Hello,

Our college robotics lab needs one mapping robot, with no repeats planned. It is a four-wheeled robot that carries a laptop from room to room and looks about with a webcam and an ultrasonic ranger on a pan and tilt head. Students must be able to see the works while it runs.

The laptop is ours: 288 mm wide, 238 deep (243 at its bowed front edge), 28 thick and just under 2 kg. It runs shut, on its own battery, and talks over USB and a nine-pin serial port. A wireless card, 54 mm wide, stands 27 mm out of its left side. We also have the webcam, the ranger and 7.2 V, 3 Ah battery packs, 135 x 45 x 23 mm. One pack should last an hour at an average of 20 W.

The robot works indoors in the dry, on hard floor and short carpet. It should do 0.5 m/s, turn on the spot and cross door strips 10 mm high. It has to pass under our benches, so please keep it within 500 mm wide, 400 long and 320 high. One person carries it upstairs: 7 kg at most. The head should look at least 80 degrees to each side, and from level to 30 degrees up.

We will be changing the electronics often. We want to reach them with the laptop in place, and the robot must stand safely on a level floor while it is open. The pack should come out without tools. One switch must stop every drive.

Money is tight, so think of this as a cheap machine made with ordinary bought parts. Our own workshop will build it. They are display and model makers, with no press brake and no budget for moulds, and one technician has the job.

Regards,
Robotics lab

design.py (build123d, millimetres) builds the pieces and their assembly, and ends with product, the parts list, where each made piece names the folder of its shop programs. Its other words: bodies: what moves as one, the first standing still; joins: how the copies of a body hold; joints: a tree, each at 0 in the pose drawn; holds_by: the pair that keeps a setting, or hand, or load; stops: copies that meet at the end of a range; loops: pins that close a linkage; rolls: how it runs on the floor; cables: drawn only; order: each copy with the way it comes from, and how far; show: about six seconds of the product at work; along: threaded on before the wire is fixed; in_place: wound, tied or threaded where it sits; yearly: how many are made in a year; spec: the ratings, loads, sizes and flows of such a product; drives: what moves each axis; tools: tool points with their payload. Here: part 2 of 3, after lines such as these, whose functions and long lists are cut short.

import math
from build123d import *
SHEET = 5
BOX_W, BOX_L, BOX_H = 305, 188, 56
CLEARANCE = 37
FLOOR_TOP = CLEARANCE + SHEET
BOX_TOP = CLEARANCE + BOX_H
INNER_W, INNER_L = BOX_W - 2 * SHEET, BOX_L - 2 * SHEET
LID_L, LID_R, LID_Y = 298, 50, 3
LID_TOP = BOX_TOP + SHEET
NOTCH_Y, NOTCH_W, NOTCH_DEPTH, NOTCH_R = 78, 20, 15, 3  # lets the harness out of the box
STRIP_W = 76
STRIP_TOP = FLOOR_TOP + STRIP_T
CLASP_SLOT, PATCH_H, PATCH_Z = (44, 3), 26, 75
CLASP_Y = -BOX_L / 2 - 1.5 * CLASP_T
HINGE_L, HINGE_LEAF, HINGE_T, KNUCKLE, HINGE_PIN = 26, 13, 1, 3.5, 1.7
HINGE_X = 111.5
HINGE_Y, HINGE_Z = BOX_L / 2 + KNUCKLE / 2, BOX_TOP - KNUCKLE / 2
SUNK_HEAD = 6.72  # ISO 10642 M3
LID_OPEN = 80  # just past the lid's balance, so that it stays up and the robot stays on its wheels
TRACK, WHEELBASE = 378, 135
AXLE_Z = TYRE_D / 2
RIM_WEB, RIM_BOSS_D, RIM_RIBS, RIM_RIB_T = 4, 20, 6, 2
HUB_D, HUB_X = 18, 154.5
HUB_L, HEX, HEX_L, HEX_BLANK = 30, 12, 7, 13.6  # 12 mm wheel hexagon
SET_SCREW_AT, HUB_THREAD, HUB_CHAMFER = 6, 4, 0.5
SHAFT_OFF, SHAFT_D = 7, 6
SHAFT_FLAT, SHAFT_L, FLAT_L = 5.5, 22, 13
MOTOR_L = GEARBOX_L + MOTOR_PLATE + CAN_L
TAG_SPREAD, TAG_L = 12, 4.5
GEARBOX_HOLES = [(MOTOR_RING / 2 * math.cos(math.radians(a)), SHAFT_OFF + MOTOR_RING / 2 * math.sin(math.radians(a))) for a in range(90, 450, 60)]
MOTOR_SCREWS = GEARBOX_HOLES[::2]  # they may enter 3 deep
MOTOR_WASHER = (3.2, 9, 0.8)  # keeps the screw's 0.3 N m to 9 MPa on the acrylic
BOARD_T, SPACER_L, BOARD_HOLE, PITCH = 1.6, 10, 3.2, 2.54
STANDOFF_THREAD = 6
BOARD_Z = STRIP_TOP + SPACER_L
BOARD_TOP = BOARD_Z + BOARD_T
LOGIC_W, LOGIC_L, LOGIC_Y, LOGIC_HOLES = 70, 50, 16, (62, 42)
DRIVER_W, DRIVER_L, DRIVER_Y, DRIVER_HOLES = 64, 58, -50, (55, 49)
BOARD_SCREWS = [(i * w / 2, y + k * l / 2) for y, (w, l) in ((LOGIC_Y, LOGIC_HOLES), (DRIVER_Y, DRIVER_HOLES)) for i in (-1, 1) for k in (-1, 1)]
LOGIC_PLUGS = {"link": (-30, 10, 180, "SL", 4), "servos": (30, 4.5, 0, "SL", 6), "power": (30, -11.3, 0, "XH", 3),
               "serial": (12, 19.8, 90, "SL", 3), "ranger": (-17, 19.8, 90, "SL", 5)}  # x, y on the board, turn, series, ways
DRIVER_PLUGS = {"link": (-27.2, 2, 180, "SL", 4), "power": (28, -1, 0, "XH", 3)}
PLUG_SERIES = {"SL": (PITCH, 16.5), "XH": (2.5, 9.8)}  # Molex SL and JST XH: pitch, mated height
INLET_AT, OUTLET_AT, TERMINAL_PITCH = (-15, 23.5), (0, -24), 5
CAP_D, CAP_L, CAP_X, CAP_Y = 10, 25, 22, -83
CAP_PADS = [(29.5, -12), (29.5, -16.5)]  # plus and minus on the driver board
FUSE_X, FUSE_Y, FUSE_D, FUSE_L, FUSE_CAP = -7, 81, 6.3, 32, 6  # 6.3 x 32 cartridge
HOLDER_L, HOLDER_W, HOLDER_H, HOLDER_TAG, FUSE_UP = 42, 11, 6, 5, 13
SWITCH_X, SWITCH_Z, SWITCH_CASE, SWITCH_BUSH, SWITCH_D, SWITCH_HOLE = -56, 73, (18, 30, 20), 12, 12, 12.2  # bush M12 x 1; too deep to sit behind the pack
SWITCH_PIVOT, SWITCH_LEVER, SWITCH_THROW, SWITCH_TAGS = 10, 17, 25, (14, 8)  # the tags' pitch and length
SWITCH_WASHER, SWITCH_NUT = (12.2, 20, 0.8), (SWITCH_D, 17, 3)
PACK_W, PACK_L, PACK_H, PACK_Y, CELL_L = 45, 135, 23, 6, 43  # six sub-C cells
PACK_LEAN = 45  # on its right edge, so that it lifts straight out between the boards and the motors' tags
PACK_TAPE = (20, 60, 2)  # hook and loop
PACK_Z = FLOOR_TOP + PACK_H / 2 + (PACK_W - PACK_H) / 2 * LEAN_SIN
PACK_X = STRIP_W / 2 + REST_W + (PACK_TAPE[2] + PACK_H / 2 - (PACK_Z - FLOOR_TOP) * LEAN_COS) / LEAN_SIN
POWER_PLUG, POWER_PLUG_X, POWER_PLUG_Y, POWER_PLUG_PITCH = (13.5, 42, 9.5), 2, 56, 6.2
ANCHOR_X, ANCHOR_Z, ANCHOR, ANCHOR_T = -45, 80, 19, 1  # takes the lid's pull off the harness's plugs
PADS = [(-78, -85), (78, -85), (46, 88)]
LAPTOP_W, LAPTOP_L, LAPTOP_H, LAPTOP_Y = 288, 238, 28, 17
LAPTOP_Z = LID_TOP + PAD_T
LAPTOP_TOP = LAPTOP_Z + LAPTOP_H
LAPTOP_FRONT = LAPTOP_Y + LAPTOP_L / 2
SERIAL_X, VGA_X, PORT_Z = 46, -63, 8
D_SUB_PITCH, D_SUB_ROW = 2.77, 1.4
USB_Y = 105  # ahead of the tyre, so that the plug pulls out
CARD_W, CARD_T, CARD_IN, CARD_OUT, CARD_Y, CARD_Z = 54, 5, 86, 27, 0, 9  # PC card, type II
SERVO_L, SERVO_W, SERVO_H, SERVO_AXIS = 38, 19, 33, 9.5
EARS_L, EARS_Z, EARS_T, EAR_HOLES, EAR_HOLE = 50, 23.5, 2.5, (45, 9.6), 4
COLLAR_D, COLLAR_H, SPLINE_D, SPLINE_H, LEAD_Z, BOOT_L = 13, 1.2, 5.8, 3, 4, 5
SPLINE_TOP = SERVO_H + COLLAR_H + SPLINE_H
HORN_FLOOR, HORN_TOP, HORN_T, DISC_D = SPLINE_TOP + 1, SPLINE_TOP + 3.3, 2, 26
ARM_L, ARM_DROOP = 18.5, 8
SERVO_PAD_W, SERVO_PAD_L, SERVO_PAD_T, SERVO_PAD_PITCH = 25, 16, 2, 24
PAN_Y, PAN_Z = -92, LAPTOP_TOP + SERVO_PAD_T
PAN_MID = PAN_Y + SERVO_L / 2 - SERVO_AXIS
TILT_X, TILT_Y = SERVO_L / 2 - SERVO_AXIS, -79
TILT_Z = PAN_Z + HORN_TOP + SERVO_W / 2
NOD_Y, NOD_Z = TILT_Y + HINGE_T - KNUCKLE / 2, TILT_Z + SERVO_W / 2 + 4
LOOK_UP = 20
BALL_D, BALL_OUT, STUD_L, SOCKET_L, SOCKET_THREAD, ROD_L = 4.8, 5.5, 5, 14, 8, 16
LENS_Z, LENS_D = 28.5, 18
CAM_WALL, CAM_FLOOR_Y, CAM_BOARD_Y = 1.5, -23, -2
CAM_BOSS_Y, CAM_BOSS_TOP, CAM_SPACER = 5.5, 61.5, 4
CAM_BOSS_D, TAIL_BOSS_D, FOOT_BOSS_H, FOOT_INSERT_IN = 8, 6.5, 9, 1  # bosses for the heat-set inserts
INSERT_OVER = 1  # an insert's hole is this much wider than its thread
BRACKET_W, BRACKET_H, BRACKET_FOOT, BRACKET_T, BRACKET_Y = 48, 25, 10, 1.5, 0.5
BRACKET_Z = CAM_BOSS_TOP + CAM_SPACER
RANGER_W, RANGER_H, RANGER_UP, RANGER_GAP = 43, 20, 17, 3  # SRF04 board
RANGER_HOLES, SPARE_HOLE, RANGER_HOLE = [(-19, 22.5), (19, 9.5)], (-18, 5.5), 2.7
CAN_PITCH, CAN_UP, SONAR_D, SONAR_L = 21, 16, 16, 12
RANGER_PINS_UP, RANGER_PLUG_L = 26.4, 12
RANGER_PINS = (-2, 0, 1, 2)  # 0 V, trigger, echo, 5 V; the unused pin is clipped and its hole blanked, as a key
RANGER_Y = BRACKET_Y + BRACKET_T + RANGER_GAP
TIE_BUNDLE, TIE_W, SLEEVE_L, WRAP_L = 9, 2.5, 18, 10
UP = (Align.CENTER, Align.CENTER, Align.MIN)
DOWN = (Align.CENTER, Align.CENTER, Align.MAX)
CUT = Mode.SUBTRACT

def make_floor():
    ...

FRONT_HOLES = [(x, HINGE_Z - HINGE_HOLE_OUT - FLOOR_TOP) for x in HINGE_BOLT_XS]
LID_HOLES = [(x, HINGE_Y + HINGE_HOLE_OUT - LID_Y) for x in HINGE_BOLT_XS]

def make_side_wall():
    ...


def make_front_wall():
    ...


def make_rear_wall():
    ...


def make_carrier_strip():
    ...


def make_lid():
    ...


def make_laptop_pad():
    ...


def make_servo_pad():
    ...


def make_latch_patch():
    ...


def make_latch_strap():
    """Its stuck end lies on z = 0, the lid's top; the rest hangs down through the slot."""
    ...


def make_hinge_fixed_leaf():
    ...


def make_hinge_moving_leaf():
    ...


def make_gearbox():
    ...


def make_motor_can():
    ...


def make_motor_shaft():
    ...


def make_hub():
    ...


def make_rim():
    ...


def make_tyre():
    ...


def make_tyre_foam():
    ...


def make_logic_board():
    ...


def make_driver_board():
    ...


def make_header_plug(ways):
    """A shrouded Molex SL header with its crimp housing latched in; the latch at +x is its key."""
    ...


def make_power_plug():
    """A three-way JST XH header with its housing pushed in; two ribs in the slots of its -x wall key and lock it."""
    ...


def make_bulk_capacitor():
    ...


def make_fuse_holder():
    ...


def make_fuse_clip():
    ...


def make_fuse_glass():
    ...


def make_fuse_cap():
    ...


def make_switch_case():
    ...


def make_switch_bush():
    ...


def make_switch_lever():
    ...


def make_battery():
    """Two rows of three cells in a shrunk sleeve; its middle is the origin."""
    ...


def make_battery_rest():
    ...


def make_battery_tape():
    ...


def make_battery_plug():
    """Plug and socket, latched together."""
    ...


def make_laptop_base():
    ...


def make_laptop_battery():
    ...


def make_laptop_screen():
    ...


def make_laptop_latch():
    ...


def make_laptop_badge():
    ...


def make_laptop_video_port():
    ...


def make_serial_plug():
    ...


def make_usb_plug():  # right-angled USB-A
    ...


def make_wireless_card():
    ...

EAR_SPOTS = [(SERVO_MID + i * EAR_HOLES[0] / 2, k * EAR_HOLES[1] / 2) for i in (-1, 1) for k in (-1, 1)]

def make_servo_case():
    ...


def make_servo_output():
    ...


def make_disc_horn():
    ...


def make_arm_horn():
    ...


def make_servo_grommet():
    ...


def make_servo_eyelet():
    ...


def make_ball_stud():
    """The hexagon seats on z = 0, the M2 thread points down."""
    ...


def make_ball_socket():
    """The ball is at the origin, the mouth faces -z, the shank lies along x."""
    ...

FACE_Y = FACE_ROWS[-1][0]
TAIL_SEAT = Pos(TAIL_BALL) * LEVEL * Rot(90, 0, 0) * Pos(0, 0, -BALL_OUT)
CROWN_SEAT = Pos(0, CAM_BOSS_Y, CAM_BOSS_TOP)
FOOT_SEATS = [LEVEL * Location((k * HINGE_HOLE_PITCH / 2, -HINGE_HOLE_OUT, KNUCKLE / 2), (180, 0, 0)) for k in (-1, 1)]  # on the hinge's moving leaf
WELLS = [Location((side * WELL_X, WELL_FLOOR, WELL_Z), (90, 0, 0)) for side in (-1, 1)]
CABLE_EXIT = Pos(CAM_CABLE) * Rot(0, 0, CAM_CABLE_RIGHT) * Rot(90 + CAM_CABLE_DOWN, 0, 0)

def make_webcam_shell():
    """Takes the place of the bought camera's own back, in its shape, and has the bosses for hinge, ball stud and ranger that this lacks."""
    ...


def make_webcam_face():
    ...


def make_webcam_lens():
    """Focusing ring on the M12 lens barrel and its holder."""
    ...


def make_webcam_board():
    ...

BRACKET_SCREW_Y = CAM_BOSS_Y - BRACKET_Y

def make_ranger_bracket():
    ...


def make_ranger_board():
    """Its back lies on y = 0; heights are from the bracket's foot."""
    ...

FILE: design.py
def make_ranger_transducer():
    with BuildPart() as can:
        Cylinder(SONAR_D / 2, SONAR_L, align=UP)
        fillet(can.edges().group_by(Axis.Z)[-1], 0.8)
        with BuildSketch(Plane.XY.offset(SONAR_L)):
            Circle(SONAR_D / 2 - 1.5)
            with GridLocations(1.8, 0, 7, 1):
                Rectangle(0.4, SONAR_D, mode=CUT)
            with GridLocations(0, 1.8, 1, 7):
                Rectangle(SONAR_D, 0.4, mode=CUT)
        extrude(amount=-1, mode=CUT)  # mesh
    return can.part


def make_ranger_plug():
    """Pins that reach back over the bracket, with their five-way crimp housing."""
    reach = RANGER_GAP + BRACKET_T + 0.5
    with BuildPart() as plug:
        with Locations((0, -reach - RANGER_PLUG_L / 2, RANGER_PINS_UP)):
            Box(5 * PITCH, RANGER_PLUG_L, PITCH)
        with Locations((0, -PITCH / 2, RANGER_PINS_UP)):
            Box(5 * PITCH, PITCH, PITCH)
        with Locations(*[(k * PITCH, -reach / 2, RANGER_PINS_UP) for k in RANGER_PINS]):
            Box(0.64, reach, 0.64)
        with Locations(*[(k * PITCH, -reach - RANGER_PLUG_L, RANGER_PINS_UP) for k in RANGER_PINS]):
            Box(1.7, 2, 1.7, mode=CUT)
    return plug.part


# ---------------------------------------------------------------- standard parts

def make_pan_screw(d, length):
    head, high = {2.5: (5, 2.1), 3: (5.6, 2.4), 4: (8, 3.1)}[d]
    with BuildPart() as screw:
        Cylinder(head / 2, high, align=UP)
        fillet(screw.edges().group_by(Axis.Z)[-1], high / 2)
        Cylinder(d / 2, length, align=DOWN)
        with Locations((0, 0, high)):
            with PolarLocations(0, 2, angular_range=180):
                Box(d, d / 5, high / 2, align=DOWN, mode=CUT)
    return screw.part


def make_sunk_screw(length):
    with BuildPart() as screw:
        Cone(3 / 2, SUNK_HEAD / 2, (SUNK_HEAD - 3) / 2, align=DOWN)
        Cylinder(3 / 2, length, align=DOWN)
        with BuildSketch():
            RegularPolygon(1, 6, major_radius=False)
        extrude(amount=-1.2, mode=CUT)
    return screw.part


def make_set_screw():
    with BuildPart() as screw:
        Cylinder(HUB_THREAD / 2, 6, align=DOWN)
        chamfer(screw.edges().group_by(Axis.Z)[0], 0.45)
        with BuildSketch():
            RegularPolygon(1, 6, major_radius=False)
        extrude(amount=-2.3, mode=CUT)
    return screw.part


def make_nut(d, flats, high):
    with BuildPart() as nut:
        with BuildSketch():
            RegularPolygon(flats / 2, 6, major_radius=False)
            Circle(d / 2, mode=CUT)
        extrude(amount=high)
    return nut.part


def make_ring(bore, outside, high):
    """Washers, spacers and sleeves."""
    with BuildPart() as ring:
        with BuildSketch():
            Circle(outside / 2)
            Circle(bore / 2, mode=CUT)
        extrude(amount=high)
    return ring.part


def make_standoff():
    """M3, male and female; the hexagon seats on z = 0."""
    with BuildPart() as standoff:
        with BuildSketch():
            RegularPolygon(5.5 / 2, 6, major_radius=False)
        extrude(amount=SPACER_L)
        Cylinder(3 / 2, STANDOFF_THREAD, align=DOWN)
        chamfer(standoff.edges().group_by(Axis.Z)[0], 0.3)
        with Locations((0, 0, SPACER_L)):
            Hole(3 / 2, STANDOFF_THREAD)
    return standoff.part


def make_insert(d, length):
    with BuildPart() as insert:
        Cylinder((d + INSERT_OVER) / 2, length, align=DOWN)
        Hole(d / 2)
    return insert.part


def make_case_screw():
    """2.2 x 9.5, for plastics."""
    with BuildPart() as screw:
        Cylinder(4.2 / 2, 1.8, align=UP)
        fillet(screw.edges().group_by(Axis.Z)[-1], 0.8)
        Cylinder(2.2 / 2, 7.7, align=DOWN)
        with Locations((0, 0, -7.7)):
            Cone(0.2, 2.2 / 2, 1.8, align=DOWN)
        with Locations((0, 0, 1.8)):
            with PolarLocations(0, 2, angular_range=180):
                Box(2.2, 0.45, 0.9, align=DOWN, mode=CUT)
    return screw.part


def make_tie_base():
    """Self-adhesive; the tie passes under its bridge."""
    with BuildPart() as base:
        with BuildSketch():
            RectangleRounded(ANCHOR, ANCHOR, 2)
        extrude(amount=ANCHOR_T)
        Box(TIE_W + 4, 2.5, ANCHOR_T + 2.6, align=UP)
        with Locations((0, 0, ANCHOR_T)):
            Box(TIE_W + 0.5, 3, 1.2, align=UP, mode=CUT)
    return base.part


def make_push_rod():
    with BuildPart() as rod:
        Cylinder(1, ROD_L, align=DOWN)
    return rod.part


def make_cable_tie():
    with BuildPart() as tie:
        add(make_ring(TIE_BUNDLE, TIE_BUNDLE + 2, TIE_W))
        with Locations((0, TIE_BUNDLE / 2 + 2.2, TIE_W / 2)):
            Box(5, 3.6, 4.7)
    return tie.part


# ---------------------------------------------------------------- places

def frame(origin, x_dir, z_dir):
    return Plane(origin, x_dir, z_dir).location


CORNERS = {"front left": (-1, 1), "front right": (1, 1), "rear left": (-1, -1), "rear right": (1, -1)}


def on_axles(out):
    return [frame((side * out, end * WHEELBASE / 2, AXLE_Z), (0, side, 0), (side, 0, 0)) for side, end in CORNERS.values()]


TYRES = [frame((side * TRACK / 2, end * WHEELBASE / 2, AXLE_Z), (0, 1, 0), (1, 0, 0)) for side, end in CORNERS.values()]  # all chevrons point forward
LID_HINGES = [Pos(side * HINGE_X, HINGE_Y, HINGE_Z) for side in (-1, 1)]
WALL_BOLTS = [frame((x, BOX_L / 2, FLOOR_TOP + z), (1, 0, 0), (0, 1, 0)) for x, z in FRONT_HOLES]
LID_BOLTS = [frame((x, LID_Y + y, BOX_TOP), (1, 0, 0), (0, 0, -1)) for x, y in LID_HOLES]
FAR_SIDE = Pos(0, 0, -SHEET) * Rot(180, 0, 0)
LOGIC_PLUG_AT, DRIVER_PLUG_AT = ({name: Pos(x, at + y, BOARD_TOP) * Rot(0, 0, turn) for name, (x, y, turn, *_) in plugs.items()}
                                 for at, plugs in ((LOGIC_Y, LOGIC_PLUGS), (DRIVER_Y, DRIVER_PLUGS)))
MOTOR_SEATS = [at * Pos(x, y, 0) for at in on_axles(BOX_W / 2) for x, y in MOTOR_SCREWS]
PACK = Pos(PACK_X, PACK_Y, PACK_Z) * Rot(0, PACK_LEAN, 0)
ANCHOR_BASE = frame((ANCHOR_X, INNER_L / 2, ANCHOR_Z), (1, 0, 0), (0, -1, 0))
ANCHOR_Y = INNER_L / 2 - ANCHOR_T - TIE_BUNDLE / 2 - 1
HOLDER = Pos(FUSE_X, FUSE_Y, STRIP_TOP)
FUSE_ENDS = [HOLDER * Rot(0, 0, turn) * Pos((FUSE_L - FUSE_CAP) / 2, 0, 0) for turn in (0, 180)]
SWITCH = frame((SWITCH_X, -INNER_L / 2, SWITCH_Z), (1, 0, 0), (0, -1, 0))
LAPTOP = Pos(0, LAPTOP_Y, LAPTOP_Z)
PAN_SERVO = frame((0, PAN_Y, PAN_Z), (0, -1, 0), (0, 0, 1))
TILT_SERVO = frame((TILT_X, TILT_Y, TILT_Z), (1, 0, 0), (0, -1, 0))
ARM = TILT_SERVO * Rot(0, 0, ARM_DROOP)
NOD = Pos(0, NOD_Y, NOD_Z)
WEBCAM = NOD * Rot(LOOK_UP, 0, 0)
BRACKET = WEBCAM * Pos(0, BRACKET_Y, BRACKET_Z)
RANGER = WEBCAM * Pos(0, RANGER_Y, BRACKET_Z)
RANGER_BOLTS = [BRACKET * Location((x, 0, z), (-90, 0, 0)) for x, z in RANGER_HOLES]
STUDS = [ARM * Pos(-ARM_L, 0, HORN_TOP), WEBCAM * TAIL_SEAT]
LOW_BALL, HIGH_BALL = ((stud * Pos(0, 0, BALL_OUT)).position for stud in STUDS)
ROD_WAY = (HIGH_BALL - LOW_BALL).normalized()
ROD_BACK = (Vector(0, -1, 0) + ROD_WAY * ROD_WAY.Y).normalized()
SOCKETS = [frame(LOW_BALL, ROD_WAY, ROD_BACK), frame(HIGH_BALL, -ROD_WAY, ROD_BACK)]
ROD = frame((LOW_BALL + HIGH_BALL) / 2 + ROD_WAY * ROD_L / 2, ROD_BACK, ROD_WAY)

# ---------------------------------------------------------------- cable runs

RED, BLACK, WHITE, GREY = "#c81e32 rubber", "black rubber", "#f0f0ec rubber", "#c9c7bd rubber"
BROWN, ORANGE, BLUE = "#6b2f1e rubber", "#ee7a22 rubber", "#2b3c96 rubber"  # the servos' own leads
SIGNAL_WIRE, MOTOR_WIRE, SUPPLY_WIRE, USB_CABLE = 1.2, 1.8, 2.4, 4


def wire(finish, d, stations):
    """One cable through (body, point) stations."""
    points = [Vector(p) for _, p in stations]
    chords = [(b - a) / (b - a).length ** 2 for a, b in zip(points, points[1:])]
    ways = [chords[0], *(a + b for a, b in zip(chords, chords[1:])), chords[-1]]
    return {"d": d, "finish": finish, "through": [[body, [round(v, 2) for v in p], [round(v, 3) for v in way.normalized()]] for (body, _), p, way in zip(stations, points, ways)]}


def on(body, *points):
    return [(body, Vector(p)) for p in points]


def smooth(stations, step):
    """Stations a step apart on a curve through the given ones; the span across a joint hangs free."""
    points = [p for _, p in stations]
    marks = [0]
    for a, b in zip(points, points[1:]):
        marks.append(marks[-1] + (b - a).length)
    curve = Edge.make_spline(points, parameters=marks).geom_adaptor()
    out = []
    for (body, _), (after, _), start, end in zip(stations, stations[1:], marks, marks[1:]):
        count = max(1, round((end - start) / step)) if body == after else 1
        out += [(body, Vector(curve.Value(start + (end - start) * k / count))) for k in range(count)]
    return [*out, stations[-1]]


def single(finish, d, stations):
    return wire(finish, d, smooth(stations, 4 * d))


def twisted(finishes, d, stations, flat=(), before=None, after=None):
    """Wires laid round each other. flat: (point, pitch vector, and each wire's place if they skip pins) where they lie side by side; before, after: each wire's own points at the ends."""
    run, n = smooth(stations, 5 * d), len(finishes)
    radius, strands, turn, side = d / 2 / math.sin(math.pi / n) + 0.03, [[] for _ in finishes], 0, Vector(0.3, 0.2, 1)
    for k, (body, p) in enumerate(run):
        way = (run[min(k + 1, len(run) - 1)][1] - run[max(k - 1, 0)][1]).normalized()
        side = (side - way * side.dot(way)).normalized()
        turn += min((p - run[max(k - 1, 0)][1]).length, 6 * d) / (24 * d) * 2 * math.pi
        far, pitch, places = min((((p - Vector(at)).length, Vector(pitch), places) for at, pitch, *places in flat), key=lambda row: row[0], default=(math.inf, Vector(), []))
        share = min(1, max(0, (22 - far) / 15))
        for i, strand in enumerate(strands):
            angle = turn + 2 * math.pi * i / n
            round_it = (side * math.cos(angle) + way.cross(side) * math.sin(angle)) * radius
            strand.append((body, p + round_it * (1 - share) + pitch * (places[i] if places else i - (n - 1) / 2) * share))
    ends = lambda lists, i: on("chassis", *lists[i]) if lists else []
    return [wire(finish, d, ends(before, i) + strand + ends(after, i)) for i, (finish, strand) in enumerate(zip(finishes, strands))]


TERMINAL_Z, OUTLET_Y, INLET_Y = BOARD_TOP + 3.5, DRIVER_Y + OUTLET_AT[1] - 2, DRIVER_Y + INLET_AT[1] + 2
TAG_X, TAG_Z = INNER_W / 2 - MOTOR_L - TAG_L + 0.5, AXLE_Z + SHAFT_OFF
MOTOR_WRAPS = {s: [Plane((s * 87, y, 68), z_dir=(0, 1, 0)).location for y in (-33, 23)] for s in (-1, 1)}
LINK_WRAPS = [Plane(at, z_dir=way).location for at, way in (((-42, 13, 85.5), (-0.3, -1, -0.15)), ((-44, -28, 84), (0.35, -1, 0.15)))]


def in_wraps(wraps):
    return [(at * Pos(0, 0, z)).position for at in wraps for z in (0, WRAP_L)]


def motor_wires(s):
    """One side's pair: terminal to rear motor, and on to the front motor. Red goes to every motor's rear tag, so all four wheels roll the same way."""
    start = (s * TERMINAL_PITCH, OUTLET_Y, TERMINAL_Z)
    down = [(start[0], -80.5 - 6.3 * math.sin(a), TERMINAL_Z - 6.3 * (1 - math.cos(a))) for a in (k * math.pi / 4 for k in range(5))]
    along = [(-5, -79.5, TERMINAL_Z - 0.2), (-6, -84, 63), (-9, -86.3, 58.5), (-15, -86.3, 54.7), (-26, -85, 52.7), (-43, -84, 52.5), (-60, -76, 52)] if s < 0 else [*down, (7.5, -72, 52.5), (20, -66.5, 52.5), (40, -68.5, 52.5), (57, -73, 52)]
    black, red = ([(s * TAG_X, end * WHEELBASE / 2 + k * TAG_SPREAD, TAG_Z) for end in (-1, 1)] for k in (1, -1))  # rear motor, front motor
    feed = twisted((BLACK, RED), MOTOR_WIRE, on("chassis", start, *along), [(p, (s * TERMINAL_PITCH, 0, 0)) for p in ([start] if s < 0 else [start, down[-1]])],
                   after=[[(s * 70, -72, 53), (s * 78.5, -67, 56.5), (s * TAG_X, -59, 63.5), black[0]], [(s * 69, -76.5, 53.5), (s * 78, -79, 60), red[0]]])
    x, over = s * (TAG_X + 2), TAG_Z + 7.5  # beside the pack, and over the motors' rear bearings
    link = twisted((BLACK, RED), MOTOR_WIRE, on("chassis", *in_wraps(MOTOR_WRAPS[s])),
                   before=[[black[0], (x, -46, 68)], [red[0], (x, -74, over - 1), (x, -65, over), (x, -55, over - 2.5), (x + 2 * s, -46, 72), (x + 5.5 * s, -39, 68.5)]],
                   after=[[(x + 5 * s, 39, 69.5), (x + 2 * s, 46, 72), (x, 55, over - 2.5), (x, 65, over), (x, 74, over - 1), black[1]], [(x, 46, 68), red[1]]])
    return feed + link


def supply_wires():
    """None of them crosses the pack; its own two leads come out with it."""
    z, right, left = STRIP_TOP + POWER_PLUG[2] / 2, POWER_PLUG_X + POWER_PLUG[1] / 2 - 3, POWER_PLUG_X - POWER_PLUG[1] / 2 + 3
    plus, minus, pack_end = POWER_PLUG_Y + POWER_PLUG_PITCH / 2, POWER_PLUG_Y - POWER_PLUG_PITCH / 2, PACK_Y + PACK_L / 2
    tag = lambda row: (SWITCH_X, -INNER_L / 2 + SWITCH_CASE[2] + SWITCH_TAGS[1] - 0.5, SWITCH_Z + row * SWITCH_TAGS[0] / 2)
    tag_z, reach = STRIP_TOP + HOLDER_H + 0.5, HOLDER_L / 2 + HOLDER_TAG - 0.5
    inlet = lambda k: (INLET_AT[0] + k * TERMINAL_PITCH / 2, INLET_Y, TERMINAL_Z)
    runs = [(RED, (55, pack_end, 64), (52.5, 79, 63), (46.5, 81.3, 60.5), (40.5, 78.5, 58), (37.8, 72, 56), (36, 64, z), (29, plus + 0.3, z), (right, plus, z)),
            (BLACK, (62, pack_end, 57), (59.5, 80.5, 57), (52.5, 83.5, 56.5), (45.5, 80.5, 55.5), (43, 73, z), (41.5, 61, z), (32, minus + 0.3, z), (right, minus, z)),
            (RED, (left, plus, z), (-24, plus + 0.2, z), (-34, 62, z), (-39.5, 69, 55), (-38.5, 76.5, 56), (FUSE_X - reach, FUSE_Y, tag_z)),
            (RED, (FUSE_X + reach, FUSE_Y, tag_z), (25.5, 78.5, 55), (29.5, 71, 52.5), (29, 60, 51.5), (26, 47, 51.5), (22, 20, 52), (20, -20, 52), (13, -35, 52), (0, -42.5, 52),
             (-18, -43.5, 52), (-36, -43, 53.5), (-46, -43, 56.5), (-53, -47, 61.5), (-56, -54, 65), tag(-1)),
            (RED, tag(1), (-55.5, -53, 79.5), (-51, -42, 77), (-44, -27, 74), (-37, -16.5, 71), (-29, -12, 69), (-21.5, -13.5, 67), (inlet(-1)[0], -20, TERMINAL_Z), inlet(-1)),
            (BLACK, (left, minus, z), (-22.5, 51, 54), (-26, 45, 52.5), (-24, 35, 52), (-15, 15, 52), (inlet(1)[0], -4, 52.5), (inlet(1)[0], -12.5, 58), (inlet(1)[0], -18, 63.5), inlet(1))]
    return [single(finish, SUPPLY_WIRE, on("chassis", *points)) for finish, *points in runs]


def capacitor_wires():
    x, z = CAP_X + CAP_L / 2 + 2, STRIP_TOP + CAP_D / 2
    return [single(finish, SIGNAL_WIRE, on("chassis", (x, CAP_Y, z + dz), (x + 5, CAP_Y + 5, z + dz), (x + 2, DRIVER_Y + y - 4, z - 0.5), (px + 4, DRIVER_Y + y - 1, z - 0.5), (px + 0.8, DRIVER_Y + y, z + 2), (px, DRIVER_Y + y, BOARD_Z)))
            for finish, dz, (px, y) in zip((RED, BLACK), (2.5, -2.5), CAP_PADS)]


def plug_mouth(plugs, places, name, shift=0):
    """Where the wires enter a plug, so many pins off its middle, and their pitch from pin 1 on."""
    at, (pitch, high) = places[name], PLUG_SERIES[plugs[name][3]]
    return (at * Pos(0, shift * pitch, high - 2)).position, (at * Pos(0, pitch, 0)).position - at.position


def board_link(name, finishes, *between):
    a, b = plug_mouth(LOGIC_PLUGS, LOGIC_PLUG_AT, name), plug_mouth(DRIVER_PLUGS, DRIVER_PLUG_AT, name)
    return twisted(finishes, SIGNAL_WIRE, on("chassis", a[0], a[0] + (0, 0, 5), *between, b[0] + (0, 0, 5), b[0]), [a, b])


HEAD_LEADS = {"serial": ("serial", 0), "ranger": ("ranger", 0), "pan": ("servos", -1.5), "tilt": ("servos", 1.5)}  # plug, and place in it
TRUNK = [Vector(p) for p in ((18, 149, 105.5), (40, 152, 118), (57, 141, 135.5), (66, 112, 140), (77, 55, 139), (78, 5, 141), (75, -39, 146))]
TRUNK_WAYS = [Vector(1, 0.3, 0.3), *(b - a for a, b in zip(TRUNK, TRUNK[2:])), Vector(-0.25, -1, 0.1)]
TRUNK_FRAMES = [frame(p, Vector(0, 0, 1).cross(way), way) for p, way in zip(TRUNK, TRUNK_WAYS)]
TIES = [at * Pos(0, 0, -TIE_W / 2) for at in (*TRUNK_FRAMES[::3], frame((ANCHOR_X, ANCHOR_Y, ANCHOR_Z), (0, 0, 1), (1, 0, 0)))]
SPLICES = {"pan": (Vector(61, -60, 140), Vector(-13, -16, 1).normalized()), "tilt": (Vector(66, -50, 149), Vector(-15, -11, 3).normalized())}
SLEEVES = [Plane(at, z_dir=way).location for at, way in SPLICES.values()]


def in_trunk(left, up):
    """The bundle that is tied along the top of the laptop."""
    return on("lid", *[(at * Pos(left, up, 0)).position for at in TRUNK_FRAMES])


def lead_mouth(name):
    return plug_mouth(LOGIC_PLUGS, LOGIC_PLUG_AT, *HEAD_LEADS[name])


def out_of_box(name):
    """From the logic board through the tie on the front wall, in a slack loop to the notch, round the lid's edge, and forward under the laptop."""
    lane = list(HEAD_LEADS).index(name)
    mouth, y, edge = lead_mouth(name)[0], NOTCH_Y + (lane - 1.5) * 3.4, NOTCH_DEPTH - BOX_W / 2
    tie_y, tie_z = ANCHOR_Y - 2.1 + 3 * (lane // 2), ANCHOR_Z - 1.5 + 3 * (lane % 2)
    middle, r = BOX_TOP + SHEET / 2, SHEET / 2 + 2.6
    low, high = middle - r, middle + r
    turn = [(edge - 1 - r * math.sin(a), y, middle - r * math.cos(a)) for a in (k * math.pi / 3 for k in range(4))]
    return (on("chassis", mouth, mouth + (0, 0, 5), mouth + (-3, 4, tie_z - 69.5), (mouth.X * 0.6 - 8, 60, tie_z + 6), (ANCHOR_X + 18, tie_y - 2, tie_z + 0.5),
               *[(ANCHOR_X + dx, tie_y, tie_z) for dx in (6, 0, -6)], (-62, y - 2, tie_z - 6), (-71, y - 2, tie_z - 2))
            + on("lid", (-84, y, low - 1), (-100, y, low), (edge + 8, y, low), *turn, (edge + 8, y, high), (-110, y + 3, high), (-70, y + 18, high), (-25, y + 42, high)))


def spliced(leads, tails):
    """Each of a servo's own wires starts where its lead ends, inside the sleeve."""
    return leads + [{**tail, "through": [lead["through"][-1], *tail["through"][1:]]} for lead, tail in zip(leads, tails)]


def head_wires():
    splice = lambda name: on("lid", *[SPLICES[name][0] + SPLICES[name][1] * s for s in (0, SLEEVE_L / 2, SLEEVE_L)])
    at = lambda place, *p: (place * Pos(p)).position
    under, cups = LAPTOP_TOP + SERVO_PAD_T / 2, Vector(SERIAL_X, LAPTOP_FRONT + 10, LAPTOP_Z + PORT_Z + D_SUB_ROW)
    pan_lead, tilt_lead = (at(servo, SERVO_AXIS + BOOT_L, 0, LEAD_Z) for servo in (PAN_SERVO, TILT_SERVO))
    pins = lambda back: at(WEBCAM, 0, BRACKET_Y - 0.5 - RANGER_PLUG_L - back, BRACKET_Z + RANGER_PINS_UP)
    gap = [(x, PAN_MID, under) for x in (14, 0, -14)]
    serial = out_of_box("serial") + on("lid", (20, 134, LID_TOP + 2.5), (32, 150, 101), (38, 164, 101.5), (43, 168, 107.5), (46, 161.5, 112.4), cups + (0, 6, 0), cups)
    pan = out_of_box("pan") + in_trunk(-0.4, -2.6) + splice("pan")[:2]
    tilt = out_of_box("tilt") + in_trunk(-2.4, 1) + splice("tilt")[:2]
    pan_tail = splice("pan")[1:] + on("lid", (39, -89, 141), (27, -104, 145.5), (11, -116, 145), pan_lead + (2, -6, 2.5), pan_lead)
    tilt_tail = splice("tilt")[1:] + on("turret", (50, -82, 160), (48, -99, 170), (43.5, -106.5, 179), (38.5, -103, 186), (34, -91, 185.5), (30, -85, 183.8), tilt_lead)
    ranger = (out_of_box("ranger") + in_trunk(-2.6, -1.6) + on("lid", (62, -62, 134), (35, PAN_MID + 2, under + 0.7), *gap, (-21, PAN_MID - 5, under + 1), (-24, -102, 136), (-24, -117, 156))
              + on("head", (-11, -133, 225), (-6, -136, 247), (-1, -135, 265), pins(6) + (0, 0, -1.5), pins(0)))
    usb_plug = at(LAPTOP, -LAPTOP_W / 2 - 5, USB_Y + 18, PORT_Z)
    usb = (on("lid", usb_plug, usb_plug + (4, 9.5, -1), (-135, 154, 108), (-121, 152.5, 105.5), (-100, 146, 103.5), (-70, 143, 103), (-15, 143, 104)) + in_trunk(1.9, 1.2)
           + on("lid", (78, -72, 139), (73, -105, 134), (55, -131, 127)) + on("turret", (20, -133, 168), (11.5, -127, 193))
           + on("head", *[at(WEBCAM * CABLE_EXIT, 0, 0, out) for out in (5, -4.5)], at(WEBCAM, -3.1, -11, 21), at(WEBCAM, -1.5, CAM_BOARD_Y - 1.2, 24)))
    return [*twisted((RED, WHITE, BLACK), SIGNAL_WIRE, serial, [lead_mouth("serial"), (cups, (D_SUB_PITCH, 0, 0), 0, 1, -2)]),  # pins 3, 2 and 5
            *spliced(twisted((BLACK, RED, WHITE), SIGNAL_WIRE, pan, [lead_mouth("pan")]), twisted((BROWN, RED, ORANGE), SIGNAL_WIRE, pan_tail, [(pan_lead, (1.3, 0, 0))])),
            *spliced(twisted((BLACK, RED, WHITE), SIGNAL_WIRE, tilt, [lead_mouth("tilt")]), twisted((BLUE, RED, WHITE), SIGNAL_WIRE, tilt_tail, [(tilt_lead, (0, 0, 1.3))])),
            *twisted((BLACK, WHITE, WHITE, RED), SIGNAL_WIRE, ranger, [(*lead_mouth("ranger"), *RANGER_PINS), *[(p, (0, 1.4, 0)) for p in gap], (pins(0), (PITCH, 0, 0), *RANGER_PINS)]),
            single(GREY, USB_CABLE, usb)]


if __name__ == "__main__":
    side_wall, fixed_leaf, moving_leaf, hinge_screw = make_side_wall(), make_hinge_fixed_leaf(), make_hinge_moving_leaf(), make_sunk_screw(10)
    washer_m3, nut_m3 = make_ring(3.2, 7, 0.5), make_nut(3, 5.5, 2.4)
    gearbox, motor_can, motor_shaft, motor_screw = make_gearbox(), make_motor_can(), make_motor_shaft(), make_pan_screw(3, 8)
    hub, rim, tyre, foam = make_hub(), make_rim(), make_tyre(), make_tyre_foam()
    set_screw, wheel_washer, wheel_screw = make_set_screw(), make_ring(4.3, 9, 0.8), make_pan_screw(4, 12)
    standoff, board_screw, motor_washer, tape_wrap = make_standoff(), make_pan_screw(3, 6), make_ring(*MOTOR_WASHER), make_ring(3.8, 4.6, WRAP_L)
    servo_case, servo_output, horn_screw = make_servo_case(), make_servo_output(), make_pan_screw(2.5, 6)
    grommet, eyelet, stud, socket, transducer = make_servo_grommet(), make_servo_eyelet(), make_ball_stud(), make_ball_socket(), make_ranger_transducer()
    assembly = Compound(children=[
        Pos(0, 0, CLEARANCE) * make_floor(),  # Floor-1
        *[frame((side * INNER_W / 2, 0, FLOOR_TOP), (0, side, 0), (side, 0, 0)) * side_wall for side in (-1, 1)],  # Side wall
        frame((0, INNER_L / 2, FLOOR_TOP), (-1, 0, 0), (0, 1, 0)) * make_front_wall(),  # Front wall-1
        frame((0, -INNER_L / 2, FLOOR_TOP), (1, 0, 0), (0, -1, 0)) * make_rear_wall(),  # Rear wall-1
        Pos(0, 0, FLOOR_TOP) * make_carrier_strip(),  # Carrier strip-1
        Pos(0, LID_Y, BOX_TOP) * make_lid(),  # Lid-1
        frame((0, -BOX_L / 2, PATCH_Z), (1, 0, 0), (0, -1, 0)) * make_latch_patch(),  # Latch patch-1
        Pos(0, CLASP_Y, LID_TOP) * make_latch_strap(),  # Latch strap-1
        *[at * Rot(90, 0, 0) * Rot(0, 180, 0) * fixed_leaf for at in LID_HINGES],  # Hinge fixed leaf
        *[at * Rot(0, 180, 0) * moving_leaf for at in LID_HINGES],  # Hinge moving leaf
        *[at * Pos(0, 0, HINGE_T) * hinge_screw for at in WALL_BOLTS + LID_BOLTS],  # Hinge screw, nylon patch
        *[at * FAR_SIDE * washer_m3 for at in WALL_BOLTS + LID_BOLTS],  # Hinge washer
        *[at * FAR_SIDE * Pos(0, 0, 0.5) * nut_m3 for at in WALL_BOLTS + LID_BOLTS],  # Hinge nut
        *[at * gearbox for at in on_axles(INNER_W / 2)],  # Gearbox
        *[at * motor_can for at in on_axles(INNER_W / 2)],  # Motor
        *[at * motor_shaft for at in on_axles(INNER_W / 2)],  # Motor shaft
        *[at * motor_washer for at in MOTOR_SEATS],  # Motor washer
        *[at * Pos(0, 0, MOTOR_WASHER[2]) * motor_screw for at in MOTOR_SEATS],  # Motor screw, nylon patch
        *[at * hub for at in on_axles(HUB_X)],  # Hub
        *[at * Location((0, SHAFT_FLAT - SHAFT_D / 2 + 6, SET_SCREW_AT), (-90, 0, 0)) * set_screw for at in on_axles(HUB_X)],  # Set screw, thread lock
        *[at * rim for at in on_axles(TRACK / 2)],  # Rim
        *[at * tyre for at in TYRES],  # Tyre
        *[at * foam for at in TYRES],  # Tyre foam
        *[at * wheel_washer for at in on_axles(HUB_X + HUB_L + RIM_WEB)],  # Wheel washer
        *[at * wheel_screw for at in on_axles(HUB_X + HUB_L + RIM_WEB + 0.8)],  # Wheel screw, thread lock
        *[Pos(x, y, STRIP_TOP) * standoff for x, y in BOARD_SCREWS],  # Board spacer
        Pos(0, LOGIC_Y, BOARD_Z) * make_logic_board(),  # Logic board-1
        Pos(0, DRIVER_Y, BOARD_Z) * make_driver_board(),  # Driver board-1

        *[Pos(x, y, BOARD_TOP) * board_screw for x, y in BOARD_SCREWS],  # Board screw
        LOGIC_PLUG_AT["serial"] * make_header_plug(3),  # Three-way plug-1
        *[at["link"] * make_header_plug(4) for at in (LOGIC_PLUG_AT, DRIVER_PLUG_AT)],  # Four-way plug
        LOGIC_PLUG_AT["ranger"] * make_header_plug(5),  # Five-way plug-1
        LOGIC_PLUG_AT["servos"] * make_header_plug(6),  # Six-way plug-1
        *[at["power"] * make_power_plug() for at in (LOGIC_PLUG_AT, DRIVER_PLUG_AT)],  # Power plug
        frame((CAP_X, CAP_Y, STRIP_TOP + CAP_D / 2), (0, 0, 1), (1, 0, 0)) * make_bulk_capacitor(),  # Bulk capacitor-1
        HOLDER * make_fuse_holder(),  # Fuse holder-1
        *[at * make_fuse_clip() for at in FUSE_ENDS],  # Fuse clip
        HOLDER * Pos(0, 0, HOLDER_H) * make_pan_screw(3, 12),  # Fixing screw-1
        HOLDER * Location((0, 0, FUSE_UP), (0, 90, 0)) * make_fuse_glass(),  # Fuse-1
        *[at * Location((0, 0, FUSE_UP), (0, 90, 0)) * make_fuse_cap() for at in FUSE_ENDS],  # Fuse cap
        SWITCH * make_switch_case(),  # Switch case-1
        SWITCH * make_switch_bush(),  # Switch bush-1
        SWITCH * Location((0, 0, SWITCH_PIVOT), (SWITCH_THROW / 2, 0, 0)) * make_switch_lever(),  # Switch lever-1
        SWITCH * Pos(0, 0, SHEET) * make_ring(*SWITCH_WASHER),  # Switch washer-1
        SWITCH * Pos(0, 0, SHEET + SWITCH_WASHER[2]) * make_nut(*SWITCH_NUT),  # Switch nut-1
        Pos(STRIP_W / 2, PACK_Y, FLOOR_TOP) * make_battery_rest(),  # Battery rest-1
        PACK * Pos(0, 0, -PACK_H / 2 - PACK_TAPE[2]) * make_battery_tape(),  # Battery tape-1
        PACK * make_battery(),  # Battery-1
        Pos(POWER_PLUG_X, POWER_PLUG_Y, STRIP_TOP) * Rot(0, 0, 90) * make_battery_plug(),  # Battery plug-1
        ANCHOR_BASE * make_tie_base(),  # Tie base-1
        *[Pos(x, y, LID_TOP) * make_laptop_pad() for x, y in PADS],  # Laptop pad
        LAPTOP * make_laptop_base(),  # Laptop base-1
        LAPTOP * make_laptop_battery(),  # Laptop battery-1
        LAPTOP * make_laptop_screen(),  # Laptop screen-1
        LAPTOP * make_laptop_latch(),  # Laptop latch-1
        LAPTOP * make_laptop_badge(),  # Laptop badge-1
        frame((VGA_X, LAPTOP_FRONT - 4, LAPTOP_Z + PORT_Z), (1, 0, 0), (0, 1, 0)) * make_laptop_video_port(),  # Laptop video port-1
        frame((SERIAL_X, LAPTOP_FRONT - 1, LAPTOP_Z + PORT_Z), (1, 0, 0), (0, 1, 0)) * make_serial_plug(),  # Serial plug-1
        LAPTOP * Pos(-LAPTOP_W / 2, USB_Y, PORT_Z) * make_usb_plug(),  # USB plug-1
        Pos(-LAPTOP_W / 2, CARD_Y, LAPTOP_Z + CARD_Z) * make_wireless_card(),  # Wireless card-1
        *[Pos(0, PAN_MID + k * SERVO_PAD_PITCH / 2, LAPTOP_TOP) * make_servo_pad() for k in (-1, 1)],  # Servo pad
        *[at * servo_case for at in (PAN_SERVO, TILT_SERVO)],  # Servo
        *[at * servo_output for at in (PAN_SERVO, ARM)],  # Servo output
        *[PAN_SERVO * Pos(x, y, EARS_Z + EARS_T / 2) * grommet for x, y in EAR_SPOTS],  # Servo grommet
        *[PAN_SERVO * Pos(x, y, EARS_Z + EARS_T / 2) * eyelet for x, y in EAR_SPOTS],  # Servo eyelet
        PAN_SERVO * make_disc_horn(),  # Disc horn-1
        ARM * make_arm_horn(),  # Arm horn-1
        *[at * Pos(0, 0, HORN_FLOOR) * horn_screw for at in (PAN_SERVO, ARM)],  # Horn screw
        NOD * Rot(90, 0, 0) * fixed_leaf,  # Hinge fixed leaf-3
        NOD * Rot(180, 0, 0) * moving_leaf,  # Hinge moving leaf-3
        WEBCAM * make_webcam_shell(),  # Webcam shell-1
        WEBCAM * CROWN_SEAT * make_insert(3, 6),  # Crown insert-1
        WEBCAM * TAIL_SEAT * make_insert(2, 4),  # Tail insert-1
        *[WEBCAM * at * Pos(0, 0, -FOOT_INSERT_IN) * make_insert(3, 4) for at in FOOT_SEATS],  # Foot insert
        *[WEBCAM * at * Pos(0, 0, HINGE_T) * make_sunk_screw(6) for at in FOOT_SEATS],  # Foot screw, nylon patch
        *[WEBCAM * at * make_case_screw() for at in WELLS],  # Case screw
        WEBCAM * make_webcam_face(),  # Webcam face-1
        WEBCAM * make_webcam_lens(),  # Webcam lens-1
        WEBCAM * make_webcam_board(),  # Webcam board-1
        *[at * stud for at in STUDS],  # Ball stud
        STUDS[0] * Pos(0, 0, -HORN_T) * Rot(180, 0, 0) * make_nut(2, 4, 1.6),  # Stud nut, thread lock-1
        *[at * socket for at in SOCKETS],  # Ball socket
        ROD * make_push_rod(),  # Push rod-1
        WEBCAM * CROWN_SEAT * make_ring(3.2, 6, CAM_SPACER),  # Bracket spacer-1
        BRACKET * make_ranger_bracket(),  # Ranger bracket-1
        BRACKET * Pos(0, BRACKET_SCREW_Y, BRACKET_T) * make_pan_screw(3, 12),  # Fixing screw-2
        *[at * Pos(0, 0, BRACKET_T) * make_nut(2.5, 5, RANGER_GAP) for at in RANGER_BOLTS],  # Ranger spacer
        RANGER * make_ranger_board(),  # Ranger board-1
        *[RANGER * Location((side * CAN_PITCH / 2, BOARD_T, CAN_UP), (-90, 0, 0)) * transducer for side in (-1, 1)],  # Ranger transducer
        RANGER * make_ranger_plug(),  # Ranger plug-1
        *[at * Pos(0, 0, BRACKET_T + RANGER_GAP + BOARD_T) * make_pan_screw(2.5, 10) for at in RANGER_BOLTS],  # Ranger screw
        *[at * Rot(180, 0, 0) * make_nut(2.5, 5, 2) for at in RANGER_BOLTS],  # Ranger nut
        *[at * make_cable_tie() for at in TIES],  # Cable tie
        *[at * make_ring(3, 4.2, SLEEVE_L) for at in SLEEVES],  # Splice sleeve
        *[at * tape_wrap for at in (*MOTOR_WRAPS[-1], *MOTOR_WRAPS[1], *LINK_WRAPS)],  # Tape wrap
    ])


def copies(name, *numbers):
    return [f"{name}-{n}" for n in numbers]


def span(name, first, last):
    return copies(name, *range(first, last + 1))


def made(folder, material, finish, **more):
    return {"folder": folder, "material": material, "finish": finish, **more}


def bought(name, material, finish, grams, **more):
    return {"bought": name, "material": material, "finish": finish, "grams": grams, **more}


def thread(male, d, pitch, start, end):
    return {"male": male, "d": d, "pitch": pitch, "from": list(start), "to": list(end)}


def put(names, way, travel):
    return {"put": names, "from": list(way), "travel": travel}


GEARMOTOR = "gear motor 37 mm, 12 V, 50:1 spur, 200 rpm, 1 N m"  # stalls at 2.1 N m and 5.5 A
SERVO = "hobby servo standard 40 g, case 38 x 19 x 33, plastic gears, potentiometer, 5 V, 0.35 N m"
HINGE = "butt hinge 26 x 26 x 1, steel, 2 screws a leaf"
TYRE = "model truck tyre 126 x 62, chevron tread, with foam insert"
COMPUTER = "laptop computer, 12 inch, with its own battery"
CAMERA = "USB webcam 5 V 0.5 W"
SONAR = "ultrasonic ranger module SRF04, 5 V 30 mA"
TOGGLE = "toggle switch M12, on-off, SPST, 20 A 12 V DC"
CLASP = "hook-and-loop tape 40 wide, self-adhesive"
COMBI_SCREW = "pan head screw M3 x 8 with captive washer 9 x 0.8, ISO 10644"
FUSE = "glass fuse 6.3 x 32, 10 A slow"
FUSE_HOLDER = "open fuse holder for 6.3 x 32, 15 A"
BALL_LINK = "ball link 4.8 mm, M2"
NYLON = "natural white nylon"
ABOVE, AHEAD, BEHIND, BELOW = (0, 0, 1), (0, 1, 0), (0, -1, 0), (0, 0, -1)
CAM_UP, CAM_AHEAD = (0, -math.sin(math.radians(LOOK_UP)), math.cos(math.radians(LOOK_UP))), (0, math.cos(math.radians(LOOK_UP)), math.sin(math.radians(LOOK_UP)))
WHEELS = [(n, f"{name} wheel", side, end) for n, (name, (side, end)) in enumerate(CORNERS.items(), 1)]
WALLS = ["Side wall-1", "Side wall-2", "Front wall-1", "Rear wall-1"]
LAPTOP_PARTS = [f"Laptop {part}-1" for part in ("base", "battery", "screen", "latch", "badge", "video port")]
WEBCAM_PARTS = [f"Webcam {part}-1" for part in ("face", "lens", "board")]
INSERTS = ["Crown insert-1", "Tail insert-1", *span("Foot insert", 1, 2)]
RANGER_PARTS = ["Ranger board-1", "Ranger transducer-1", "Ranger transducer-2", "Ranger plug-1"]
PAN_PARTS = ["Servo-1", *span("Servo grommet", 1, 4), *span("Servo eyelet", 1, 4)]
LOGIC_PLUG_COPIES = [f"{kind} plug-1" for kind in ("Three-way", "Four-way", "Five-way", "Six-way", "Power")]
DRIVER_PLUG_COPIES = ["Four-way plug-2", "Power plug-2"]
CAM_BEHIND = [-v for v in CAM_AHEAD]


def bolt_steps(numbers, head_side, nut_side):
    """One bolt at a time: the driver holds the screw in while washer and nut go on."""
    return [put([f"Hinge {piece}-{n}"], way, 20) for n in numbers for piece, way in (("screw, nylon patch", head_side), ("washer", nut_side), ("nut", nut_side))]


def wheel_steps(n, name, side, end):
    out = (side, 0, 0)
    return [{"put": [f"Gearbox-{n}", f"Motor-{n}", f"Motor shaft-{n}"], "path": [[-side * 25, 0, 0], [0, -end * 10, 0], [0, 0, 60]]},
            *[put([f"Motor screw, nylon patch-{k}", f"Motor washer-{k}"], out, 20) for k in range(3 * n - 2, 3 * n + 1)],
            put([f"Hub-{n}"], out, 25), put([f"Set screw, thread lock-{n}"], ABOVE, 15),
            {"group": name, "steps": [{"put": [f"Rim-{n}"]}, put([f"Tyre-{n}", f"Tyre foam-{n}"], out, 70)]},
            put([f"@{name}"], out, 45), put([f"Wheel washer-{n}"], out, 45), put([f"Wheel screw, thread lock-{n}"], out, 50)]


product = {
    "name": "Laptop-carrying four-wheel mapping robot",
    "yearly": 1,
    "pieces": {
        "Floor": made("floor", "acrylic", "clear"),
        "Side wall": made("side_wall", "acrylic", "clear"),
        "Front wall": made("front_wall", "acrylic", "clear"),
        "Rear wall": made("rear_wall", "acrylic", "clear"),
        "Carrier strip": made("carrier_strip", "acrylic", "clear"),
        "Lid": made("lid", "acrylic", "clear"),
        "Hub": made("hub", "aluminium 6061-T6", "aluminium"),
        "Rim": made("rim", "PA12", "white plastic"),
        "Laptop pad": made("laptop_pad", "foam", "white plastic"),
        "Servo pad": made("servo_pad", "foam", "white plastic"),
        "Battery rest": made("battery_rest", "acrylic", "clear"),
        "Webcam shell": made("webcam_shell", "PA12", "white plastic"),
        "Ranger bracket": made("ranger_bracket", "aluminium 6063-T6", "aluminium"),
        "Logic board": made("logic_board", "FR4", "#b5a04e plastic"),
        "Driver board": made("driver_board", "FR4", "#c8963c plastic"),
        "Hinge fixed leaf": bought(HINGE, "zinc steel", "zinc steel", 3.4),
        "Hinge moving leaf": bought(HINGE, "zinc steel", "zinc steel", 2.4),
        "Gearbox": bought(GEARMOTOR, "steel", "zinc steel", 65, threads=[thread(False, 3, 0.5, (x, y, 0), (x, y, -3.5)) for x, y in GEARBOX_HOLES]),
        "Motor": bought(GEARMOTOR, "steel", "brass", 118),
        "Motor shaft": bought(GEARMOTOR, "steel", "steel", 7),
        "Tyre": bought(TYRE, "rubber", "black rubber", 135),
        "Tyre foam": bought(TYRE, "foam", "dark grey plastic", 10),
        **{f"{name}-way plug": bought(f"Molex SL shrouded header 1 x {ways}, 2.54 mm, with keyed latching crimp plug, 3 A", "pa6", "black plastic", grams)
           for name, ways, grams in (("Three", 3, 1.1), ("Four", 4, 1.4), ("Five", 5, 1.7), ("Six", 6, 2))},
        "Power plug": bought("JST XH header 1 x 3, 2.5 mm, with keyed crimp plug, 3 A", "pa66", NYLON, 0.6),
        "Bulk capacitor": bought("electrolytic capacitor 2200 uF 16 V, 10 x 25", "aluminium", "black plastic", 3),
        "Fuse holder": bought(FUSE_HOLDER, "bakelite", "black plastic", 4),
        "Fuse clip": bought(FUSE_HOLDER, "phosphor bronze", "nickel plated", 0.8),
        "Fuse": bought(FUSE, "glass", "clear", 0.8),
        "Fuse cap": bought(FUSE, "brass", "nickel plated", 0.5),
        "Switch case": bought(TOGGLE, "thermoset plastic", "black plastic", 16),
        "Switch bush": bought(TOGGLE, "brass", "brass", 15, threads=[thread(True, SWITCH_D, 1, (0, 0, 0.5), (0, 0, SWITCH_BUSH))]),
        "Switch lever": bought(TOGGLE, "brass", "chrome", 1.4),
        "Battery": bought("NiMH battery pack 7.2 V 3 Ah, six sub-C cells", "steel", "#1673d2 plastic", 330),
        "Battery tape": bought("hook-and-loop tape 20 x 60, self-adhesive, both halves", "pa6", "white plastic", 0.9),
        "Latch patch": bought(CLASP, "pa6", "white plastic", 0.4),
        "Latch strap": bought(CLASP, "pa6", "white plastic", 1.1),
        "Battery plug": bought("two-pole battery plug and socket, keyed, 15 A", "pa6", NYLON, 6),
        "Laptop base": bought(COMPUTER, "ABS", "#6c6f74 plastic", 1080),
        "Laptop battery": bought(COMPUTER, "ABS", "#a9adb3 plastic", 300),
        "Laptop screen": bought(COMPUTER, "ABS", "#6c6f74 plastic", 560),
        "Laptop latch": bought(COMPUTER, "ABS", "#d8dadc plastic", 1),
        "Laptop badge": bought(COMPUTER, "aluminium", "aluminium", 2),
        "Laptop video port": bought(COMPUTER, "steel", "nickel plated", 4),
        "Serial plug": bought("D-sub socket, 9 pins, solder cups", "steel", "nickel plated", 6),
        "USB plug": bought("USB plug, USB-A, right-angled, moulded on a 4 mm cable", "PVC", "#c9c7bd plastic", 5),
        "Wireless card": bought("wireless network PC card, type II", "ABS", "black plastic", 45),
        "Servo": bought(SERVO, "pa6, glass-filled", "black plastic", 38),
        "Servo output": bought(SERVO, "pom", "white plastic", 0.5, threads=[thread(False, 2.5, 0.45, (0, 0, SPLINE_TOP), (0, 0, SPLINE_TOP - 6))]),
        "Servo grommet": bought("rubber mounting grommet, 4 mm hole, 2.5 mm panel", "rubber", "black rubber", 0.1),
        "Servo eyelet": bought("brass eyelet 3 x 5.5", "brass", "brass", 0.2),
        "Disc horn": bought("servo horn, disc 26 mm, 23 teeth", "pa6", "white plastic", 1.3),
        "Arm horn": bought("servo horn, single arm, 23 teeth", "pa6", "white plastic", 0.7),
        "Ball stud": bought(BALL_LINK, "steel", "steel", 0.7, threads=[thread(True, 2, 0.4, (0, 0, 0), (0, 0, -STUD_L))]),
        "Ball socket": bought(BALL_LINK, "pa6", NYLON, 0.3),
        "Webcam face": bought(CAMERA, "ABS", "white plastic", 6),
        "Webcam lens": bought(CAMERA, "ABS", "black plastic", 7),
        "Webcam board": bought(CAMERA, "FR4", "green plastic", 5),
        "Ranger board": bought(SONAR, "FR4", "#1f8a4c plastic", 4),
        "Ranger transducer": bought(SONAR, "aluminium", "aluminium", 3),
        "Ranger plug": bought(SONAR, "pa6", "black plastic", 1),
        "Board spacer": bought("male-female hexagon standoff M3 x 10 + 6, 5.5 across flats, nylon", "pa6", NYLON, 0.3, threads=[
            thread(True, 3, 0.5, (0, 0, 0), (0, 0, -STANDOFF_THREAD)), thread(False, 3, 0.5, (0, 0, SPACER_L), (0, 0, SPACER_L - STANDOFF_THREAD))]),
        "Bracket spacer": bought("aluminium round spacer M3 x 4, plain, outside 6", "aluminium", "aluminium", 0.2),
        "Ranger spacer": bought("hexagon spacer M2.5 x 3, tapped through, 5 across flats, nylon", "pa6", NYLON, 0.06, threads=[thread(False, 2.5, 0.45, (0, 0, 0), (0, 0, RANGER_GAP))]),
        "Cable tie": bought("cable tie 2.5 x 100, nylon, 80 N", "pa66", NYLON, 0.3, flexible=True),
        "Tie base": bought("cable tie base 19 x 19, self-adhesive", "pa66", NYLON, 0.5),
        "Tape wrap": bought("PVC insulating tape, 10 wide", "PVC", "black rubber", 0.1, flexible=True),
        "Splice sleeve": bought("heat-shrink sleeve 4.8 mm", "PVC", "black rubber", 0.1),
        "Push rod": bought(f"threaded rod M2 x {ROD_L}", "steel", "zinc steel", 0.3, threads=[thread(True, 2, -0.4, (0, 0, 0), (0, 0, -ROD_L))]),
        "Hinge screw, nylon patch": {"bought": "ISO10642 M3x10", "finish": "zinc steel"},
        "Hinge washer": {"bought": "ISO7089 M3"},
        "Hinge nut": {"bought": "ISO4032 M3"},
        "Motor screw, nylon patch": bought(COMBI_SCREW, "steel", "zinc steel", 0.8, threads=[thread(True, 3, 0.5, (0, 0, -1.5), (0, 0, -8))]),
        "Motor washer": bought(COMBI_SCREW, "steel", "zinc steel", 0.35),
        "Set screw, thread lock": {"bought": "ISO4026 M4x6", "finish": "blackened steel"},
        "Wheel washer": {"bought": "ISO7089 M4"},
        "Wheel screw, thread lock": {"bought": "ISO7045 M4x12"},
        "Board screw": {"bought": "ISO7045 M3x6"},
        "Fixing screw": {"bought": "ISO7045 M3x12"},
        "Switch washer": bought("panel washer for an M12 bush, 20 x 0.8", "steel", "nickel plated", 1.2),
        "Crown insert": {"bought": "INSERT M3x6"},
        "Foot insert": {"bought": "INSERT M3x4"},
        "Tail insert": {"bought": "INSERT M2x4"},
        "Foot screw, nylon patch": {"bought": "ISO10642 M3x6", "finish": "zinc steel"},
        "Case screw": {"bought": "TAPPING 2.2x9.5"},
        "Switch nut": bought("hexagon panel nut M12 x 1, 17 across flats, 3 high", "steel", "zinc steel", 3.2, threads=[thread(False, SWITCH_D, 1, (0, 0, 0), (0, 0, SWITCH_NUT[2]))]),
        "Horn screw": {"bought": "ISO7045 M2.5x6", "finish": "brass"},
        "Stud nut, thread lock": {"bought": "ISO4032 M2"},
        "Ranger screw": {"bought": "ISO7045 M2.5x10"},
        "Ranger nut": {"bought": "ISO4032 M2.5"},
    },
    "bodies": {
        "chassis": ["Floor-1", *WALLS],
        **{name: [f"{piece}-{n}" for piece in ("Motor shaft", "Hub", "Set screw, thread lock", "Rim", "Tyre", "Tyre foam", "Wheel washer", "Wheel screw, thread lock")] for n, name, _, _ in WHEELS},
        "switch lever": ["Switch lever-1"],
        "lid": ["Lid-1", "Latch strap-1", *span("Hinge moving leaf", 1, 2), *span("Hinge screw, nylon patch", 5, 8), *span("Hinge washer", 5, 8), *span("Hinge nut", 5, 8), *span("Laptop pad", 1, 3),
                *LAPTOP_PARTS, "Serial plug-1", "USB plug-1", "Wireless card-1", *span("Servo pad", 1, 2), *PAN_PARTS,
                *span("Cable tie", 1, 3), *span("Splice sleeve", 1, 2)],  # the tied bundle lies loose on the laptop, and the laptop stays shut
        "turret": ["Servo output-1", "Disc horn-1", "Horn screw-1", "Servo-2", "Hinge fixed leaf-3"],
        "tilt arm": ["Servo output-2", "Arm horn-1", "Horn screw-2", "Ball stud-1", "Stud nut, thread lock-1"],
        "push rod": ["Push rod-1", *span("Ball socket", 1, 2)],
        "head": ["Hinge moving leaf-3", "Webcam shell-1", *INSERTS, *span("Foot screw, nylon patch", 1, 2), *span("Case screw", 1, 2), *WEBCAM_PARTS,
                 "Ball stud-2", "Bracket spacer-1", "Ranger bracket-1", "Fixing screw-2", *RANGER_PARTS,
                 *span("Ranger spacer", 1, 2), *span("Ranger screw", 1, 2), *span("Ranger nut", 1, 2)],
    },
    "joins": [
        *[[piece, "Floor-1", "glue"] for piece in (*WALLS, "Carrier strip-1", "Battery rest-1")],  # solvent cement
        *[[end, side, "glue"] for side in WALLS[:2] for end in WALLS[2:]],
        *[[f"Tyre-{n}", f"Rim-{n}", "glue"] for n, *_ in WHEELS],
        *[[plug, "Logic board-1", "solder"] for plug in LOGIC_PLUG_COPIES],  # the header is soldered; its housing pulls off
        *[[plug, "Driver board-1", "solder"] for plug in DRIVER_PLUG_COPIES],
        ["Bulk capacitor-1", "Carrier strip-1", "glue"],
        *[[f"Fuse cap-{n}", f"Fuse clip-{n}", "snap"] for n in (1, 2)],
        ["Laptop badge-1", "Laptop screen-1", "glue"],
        ["Battery tape-1", "Battery rest-1", "glue"],
        ["Battery-1", "Floor-1", "rests"], ["Battery-1", "Battery tape-1", "rests"],  # the hooks hold it, and it peels off for charging
        ["Battery plug-1", "Carrier strip-1", "rests"],  # two halves that hang on their leads
        ["Tie base-1", "Front wall-1", "glue"], ["Cable tie-4", "Tie base-1", "tie"],
        ["Latch patch-1", "Rear wall-1", "glue"], ["Latch strap-1", "Lid-1", "glue"],  # the strap peels off the patch to open the lid
        *[[pad, "Lid-1", "glue"] for pad in span("Laptop pad", 1, 3)],  # all pads are self-adhesive on both faces
        ["Laptop pad-1", "Laptop battery-1", "glue"], ["Laptop pad-2", "Laptop battery-1", "glue"], ["Laptop pad-3", "Laptop base-1", "glue"],
        *[[pad, other, "glue"] for pad in span("Servo pad", 1, 2) for other in ("Laptop screen-1", "Servo-1")],
        ["Wireless card-1", "Laptop base-1", "press"], ["USB plug-1", "Laptop base-1", "press"], ["Serial plug-1", "Laptop base-1", "press"],  # plugged in, held by the contacts' springs
        *[[f"Servo eyelet-{n}", f"Servo grommet-{n}", "press"] for n in range(1, 5)],
        *[[insert, "Webcam shell-1", "press"] for insert in INSERTS],  # heat-set
        ["Servo-2", "Disc horn-1", "glue"], ["Hinge fixed leaf-3", "Servo-2", "glue"],  # epoxy on roughened faces, keyed into the holes of horn and leaf
    ],
    "joints": [
        *[{"name": name, "type": "hinge", "on": "chassis", "moves": name, "at": [side * HUB_X, end * WHEELBASE / 2, AXLE_Z], "axis": [-1, 0, 0]} for _, name, side, end in WHEELS],
        {"name": "power switch", "type": "hinge", "on": "chassis", "moves": "switch lever", "at": [SWITCH_X, -INNER_L / 2 - SWITCH_PIVOT, SWITCH_Z], "axis": [-1, 0, 0],
         "range": [0, SWITCH_THROW], "holds_by": ["Switch lever-1", "Switch bush-1"]},
        # The lid balances at 75 degrees and leans on the floor's tongue at 80.
        {"name": "lid", "type": "hinge", "on": "chassis", "moves": "lid", "at": [0, HINGE_Y, HINGE_Z], "axis": [-1, 0, 0], "range": [0, LID_OPEN], "holds_by": "hand"},
        {"name": "pan", "type": "hinge", "on": "lid", "moves": "turret", "at": [0, PAN_Y, PAN_Z + SPLINE_TOP], "axis": [0, 0, 1], "range": [-90, 90]},
        # The range is the servo's; through the rod the head looks from 34 degrees up to 7 down.
        {"name": "tilt", "type": "hinge", "on": "turret", "moves": "tilt arm", "at": [TILT_X, TILT_Y - SPLINE_TOP, TILT_Z], "axis": [0, 1, 0], "range": [-45, 75]},
        {"name": "rod", "type": "ball", "on": "tilt arm", "moves": "push rod", "at": list(LOW_BALL), "axis": [0, 1, 0]},
        {"name": "nod", "type": "hinge", "on": "turret", "moves": "head", "at": [0, NOD_Y, NOD_Z], "axis": [1, 0, 0]},
    ],
    "loops": [{"between": ["push rod", "head"], "type": "ball", "at": list(HIGH_BALL), "axis": [0, 1, 0]}],
    "stops": [{"joint": "lid", "at": 0, "between": ["Lid-1", "Rear wall-1"]}, {"joint": "lid", "at": LID_OPEN, "between": ["Lid-1", "Floor-1"]}],
    "drives": [  # the 12 V motors run from 7.2 V; speeds are without load
        *[{"joint": name, "by": [f"Gearbox-{n}", f"Motor shaft-{n}"], "rated": 0.4, "peak": 1.2, "speed": 720} for n, name, _, _ in WHEELS],
        {"joint": "pan", "by": ["Servo-1", "Servo output-1"], "rated": 0.12, "peak": 0.35, "speed": 231},
        {"joint": "tilt", "by": ["Servo-2", "Servo output-2"], "rated": 0.12, "peak": 0.35, "speed": 231},
    ],
    "tools": [{"on": "Webcam lens-1", "at": list((WEBCAM * Pos(0, FACE_Y + 1.5, LENS_Z)).position), "payload_kg": 0}],  # the head carries only its sensors
    "rolls": {"along": [0, 1, 0], "wheels": [[name, f"Tyre-{n}"] for n, name, _, _ in WHEELS]},  # it also turns, by running the sides at different speeds
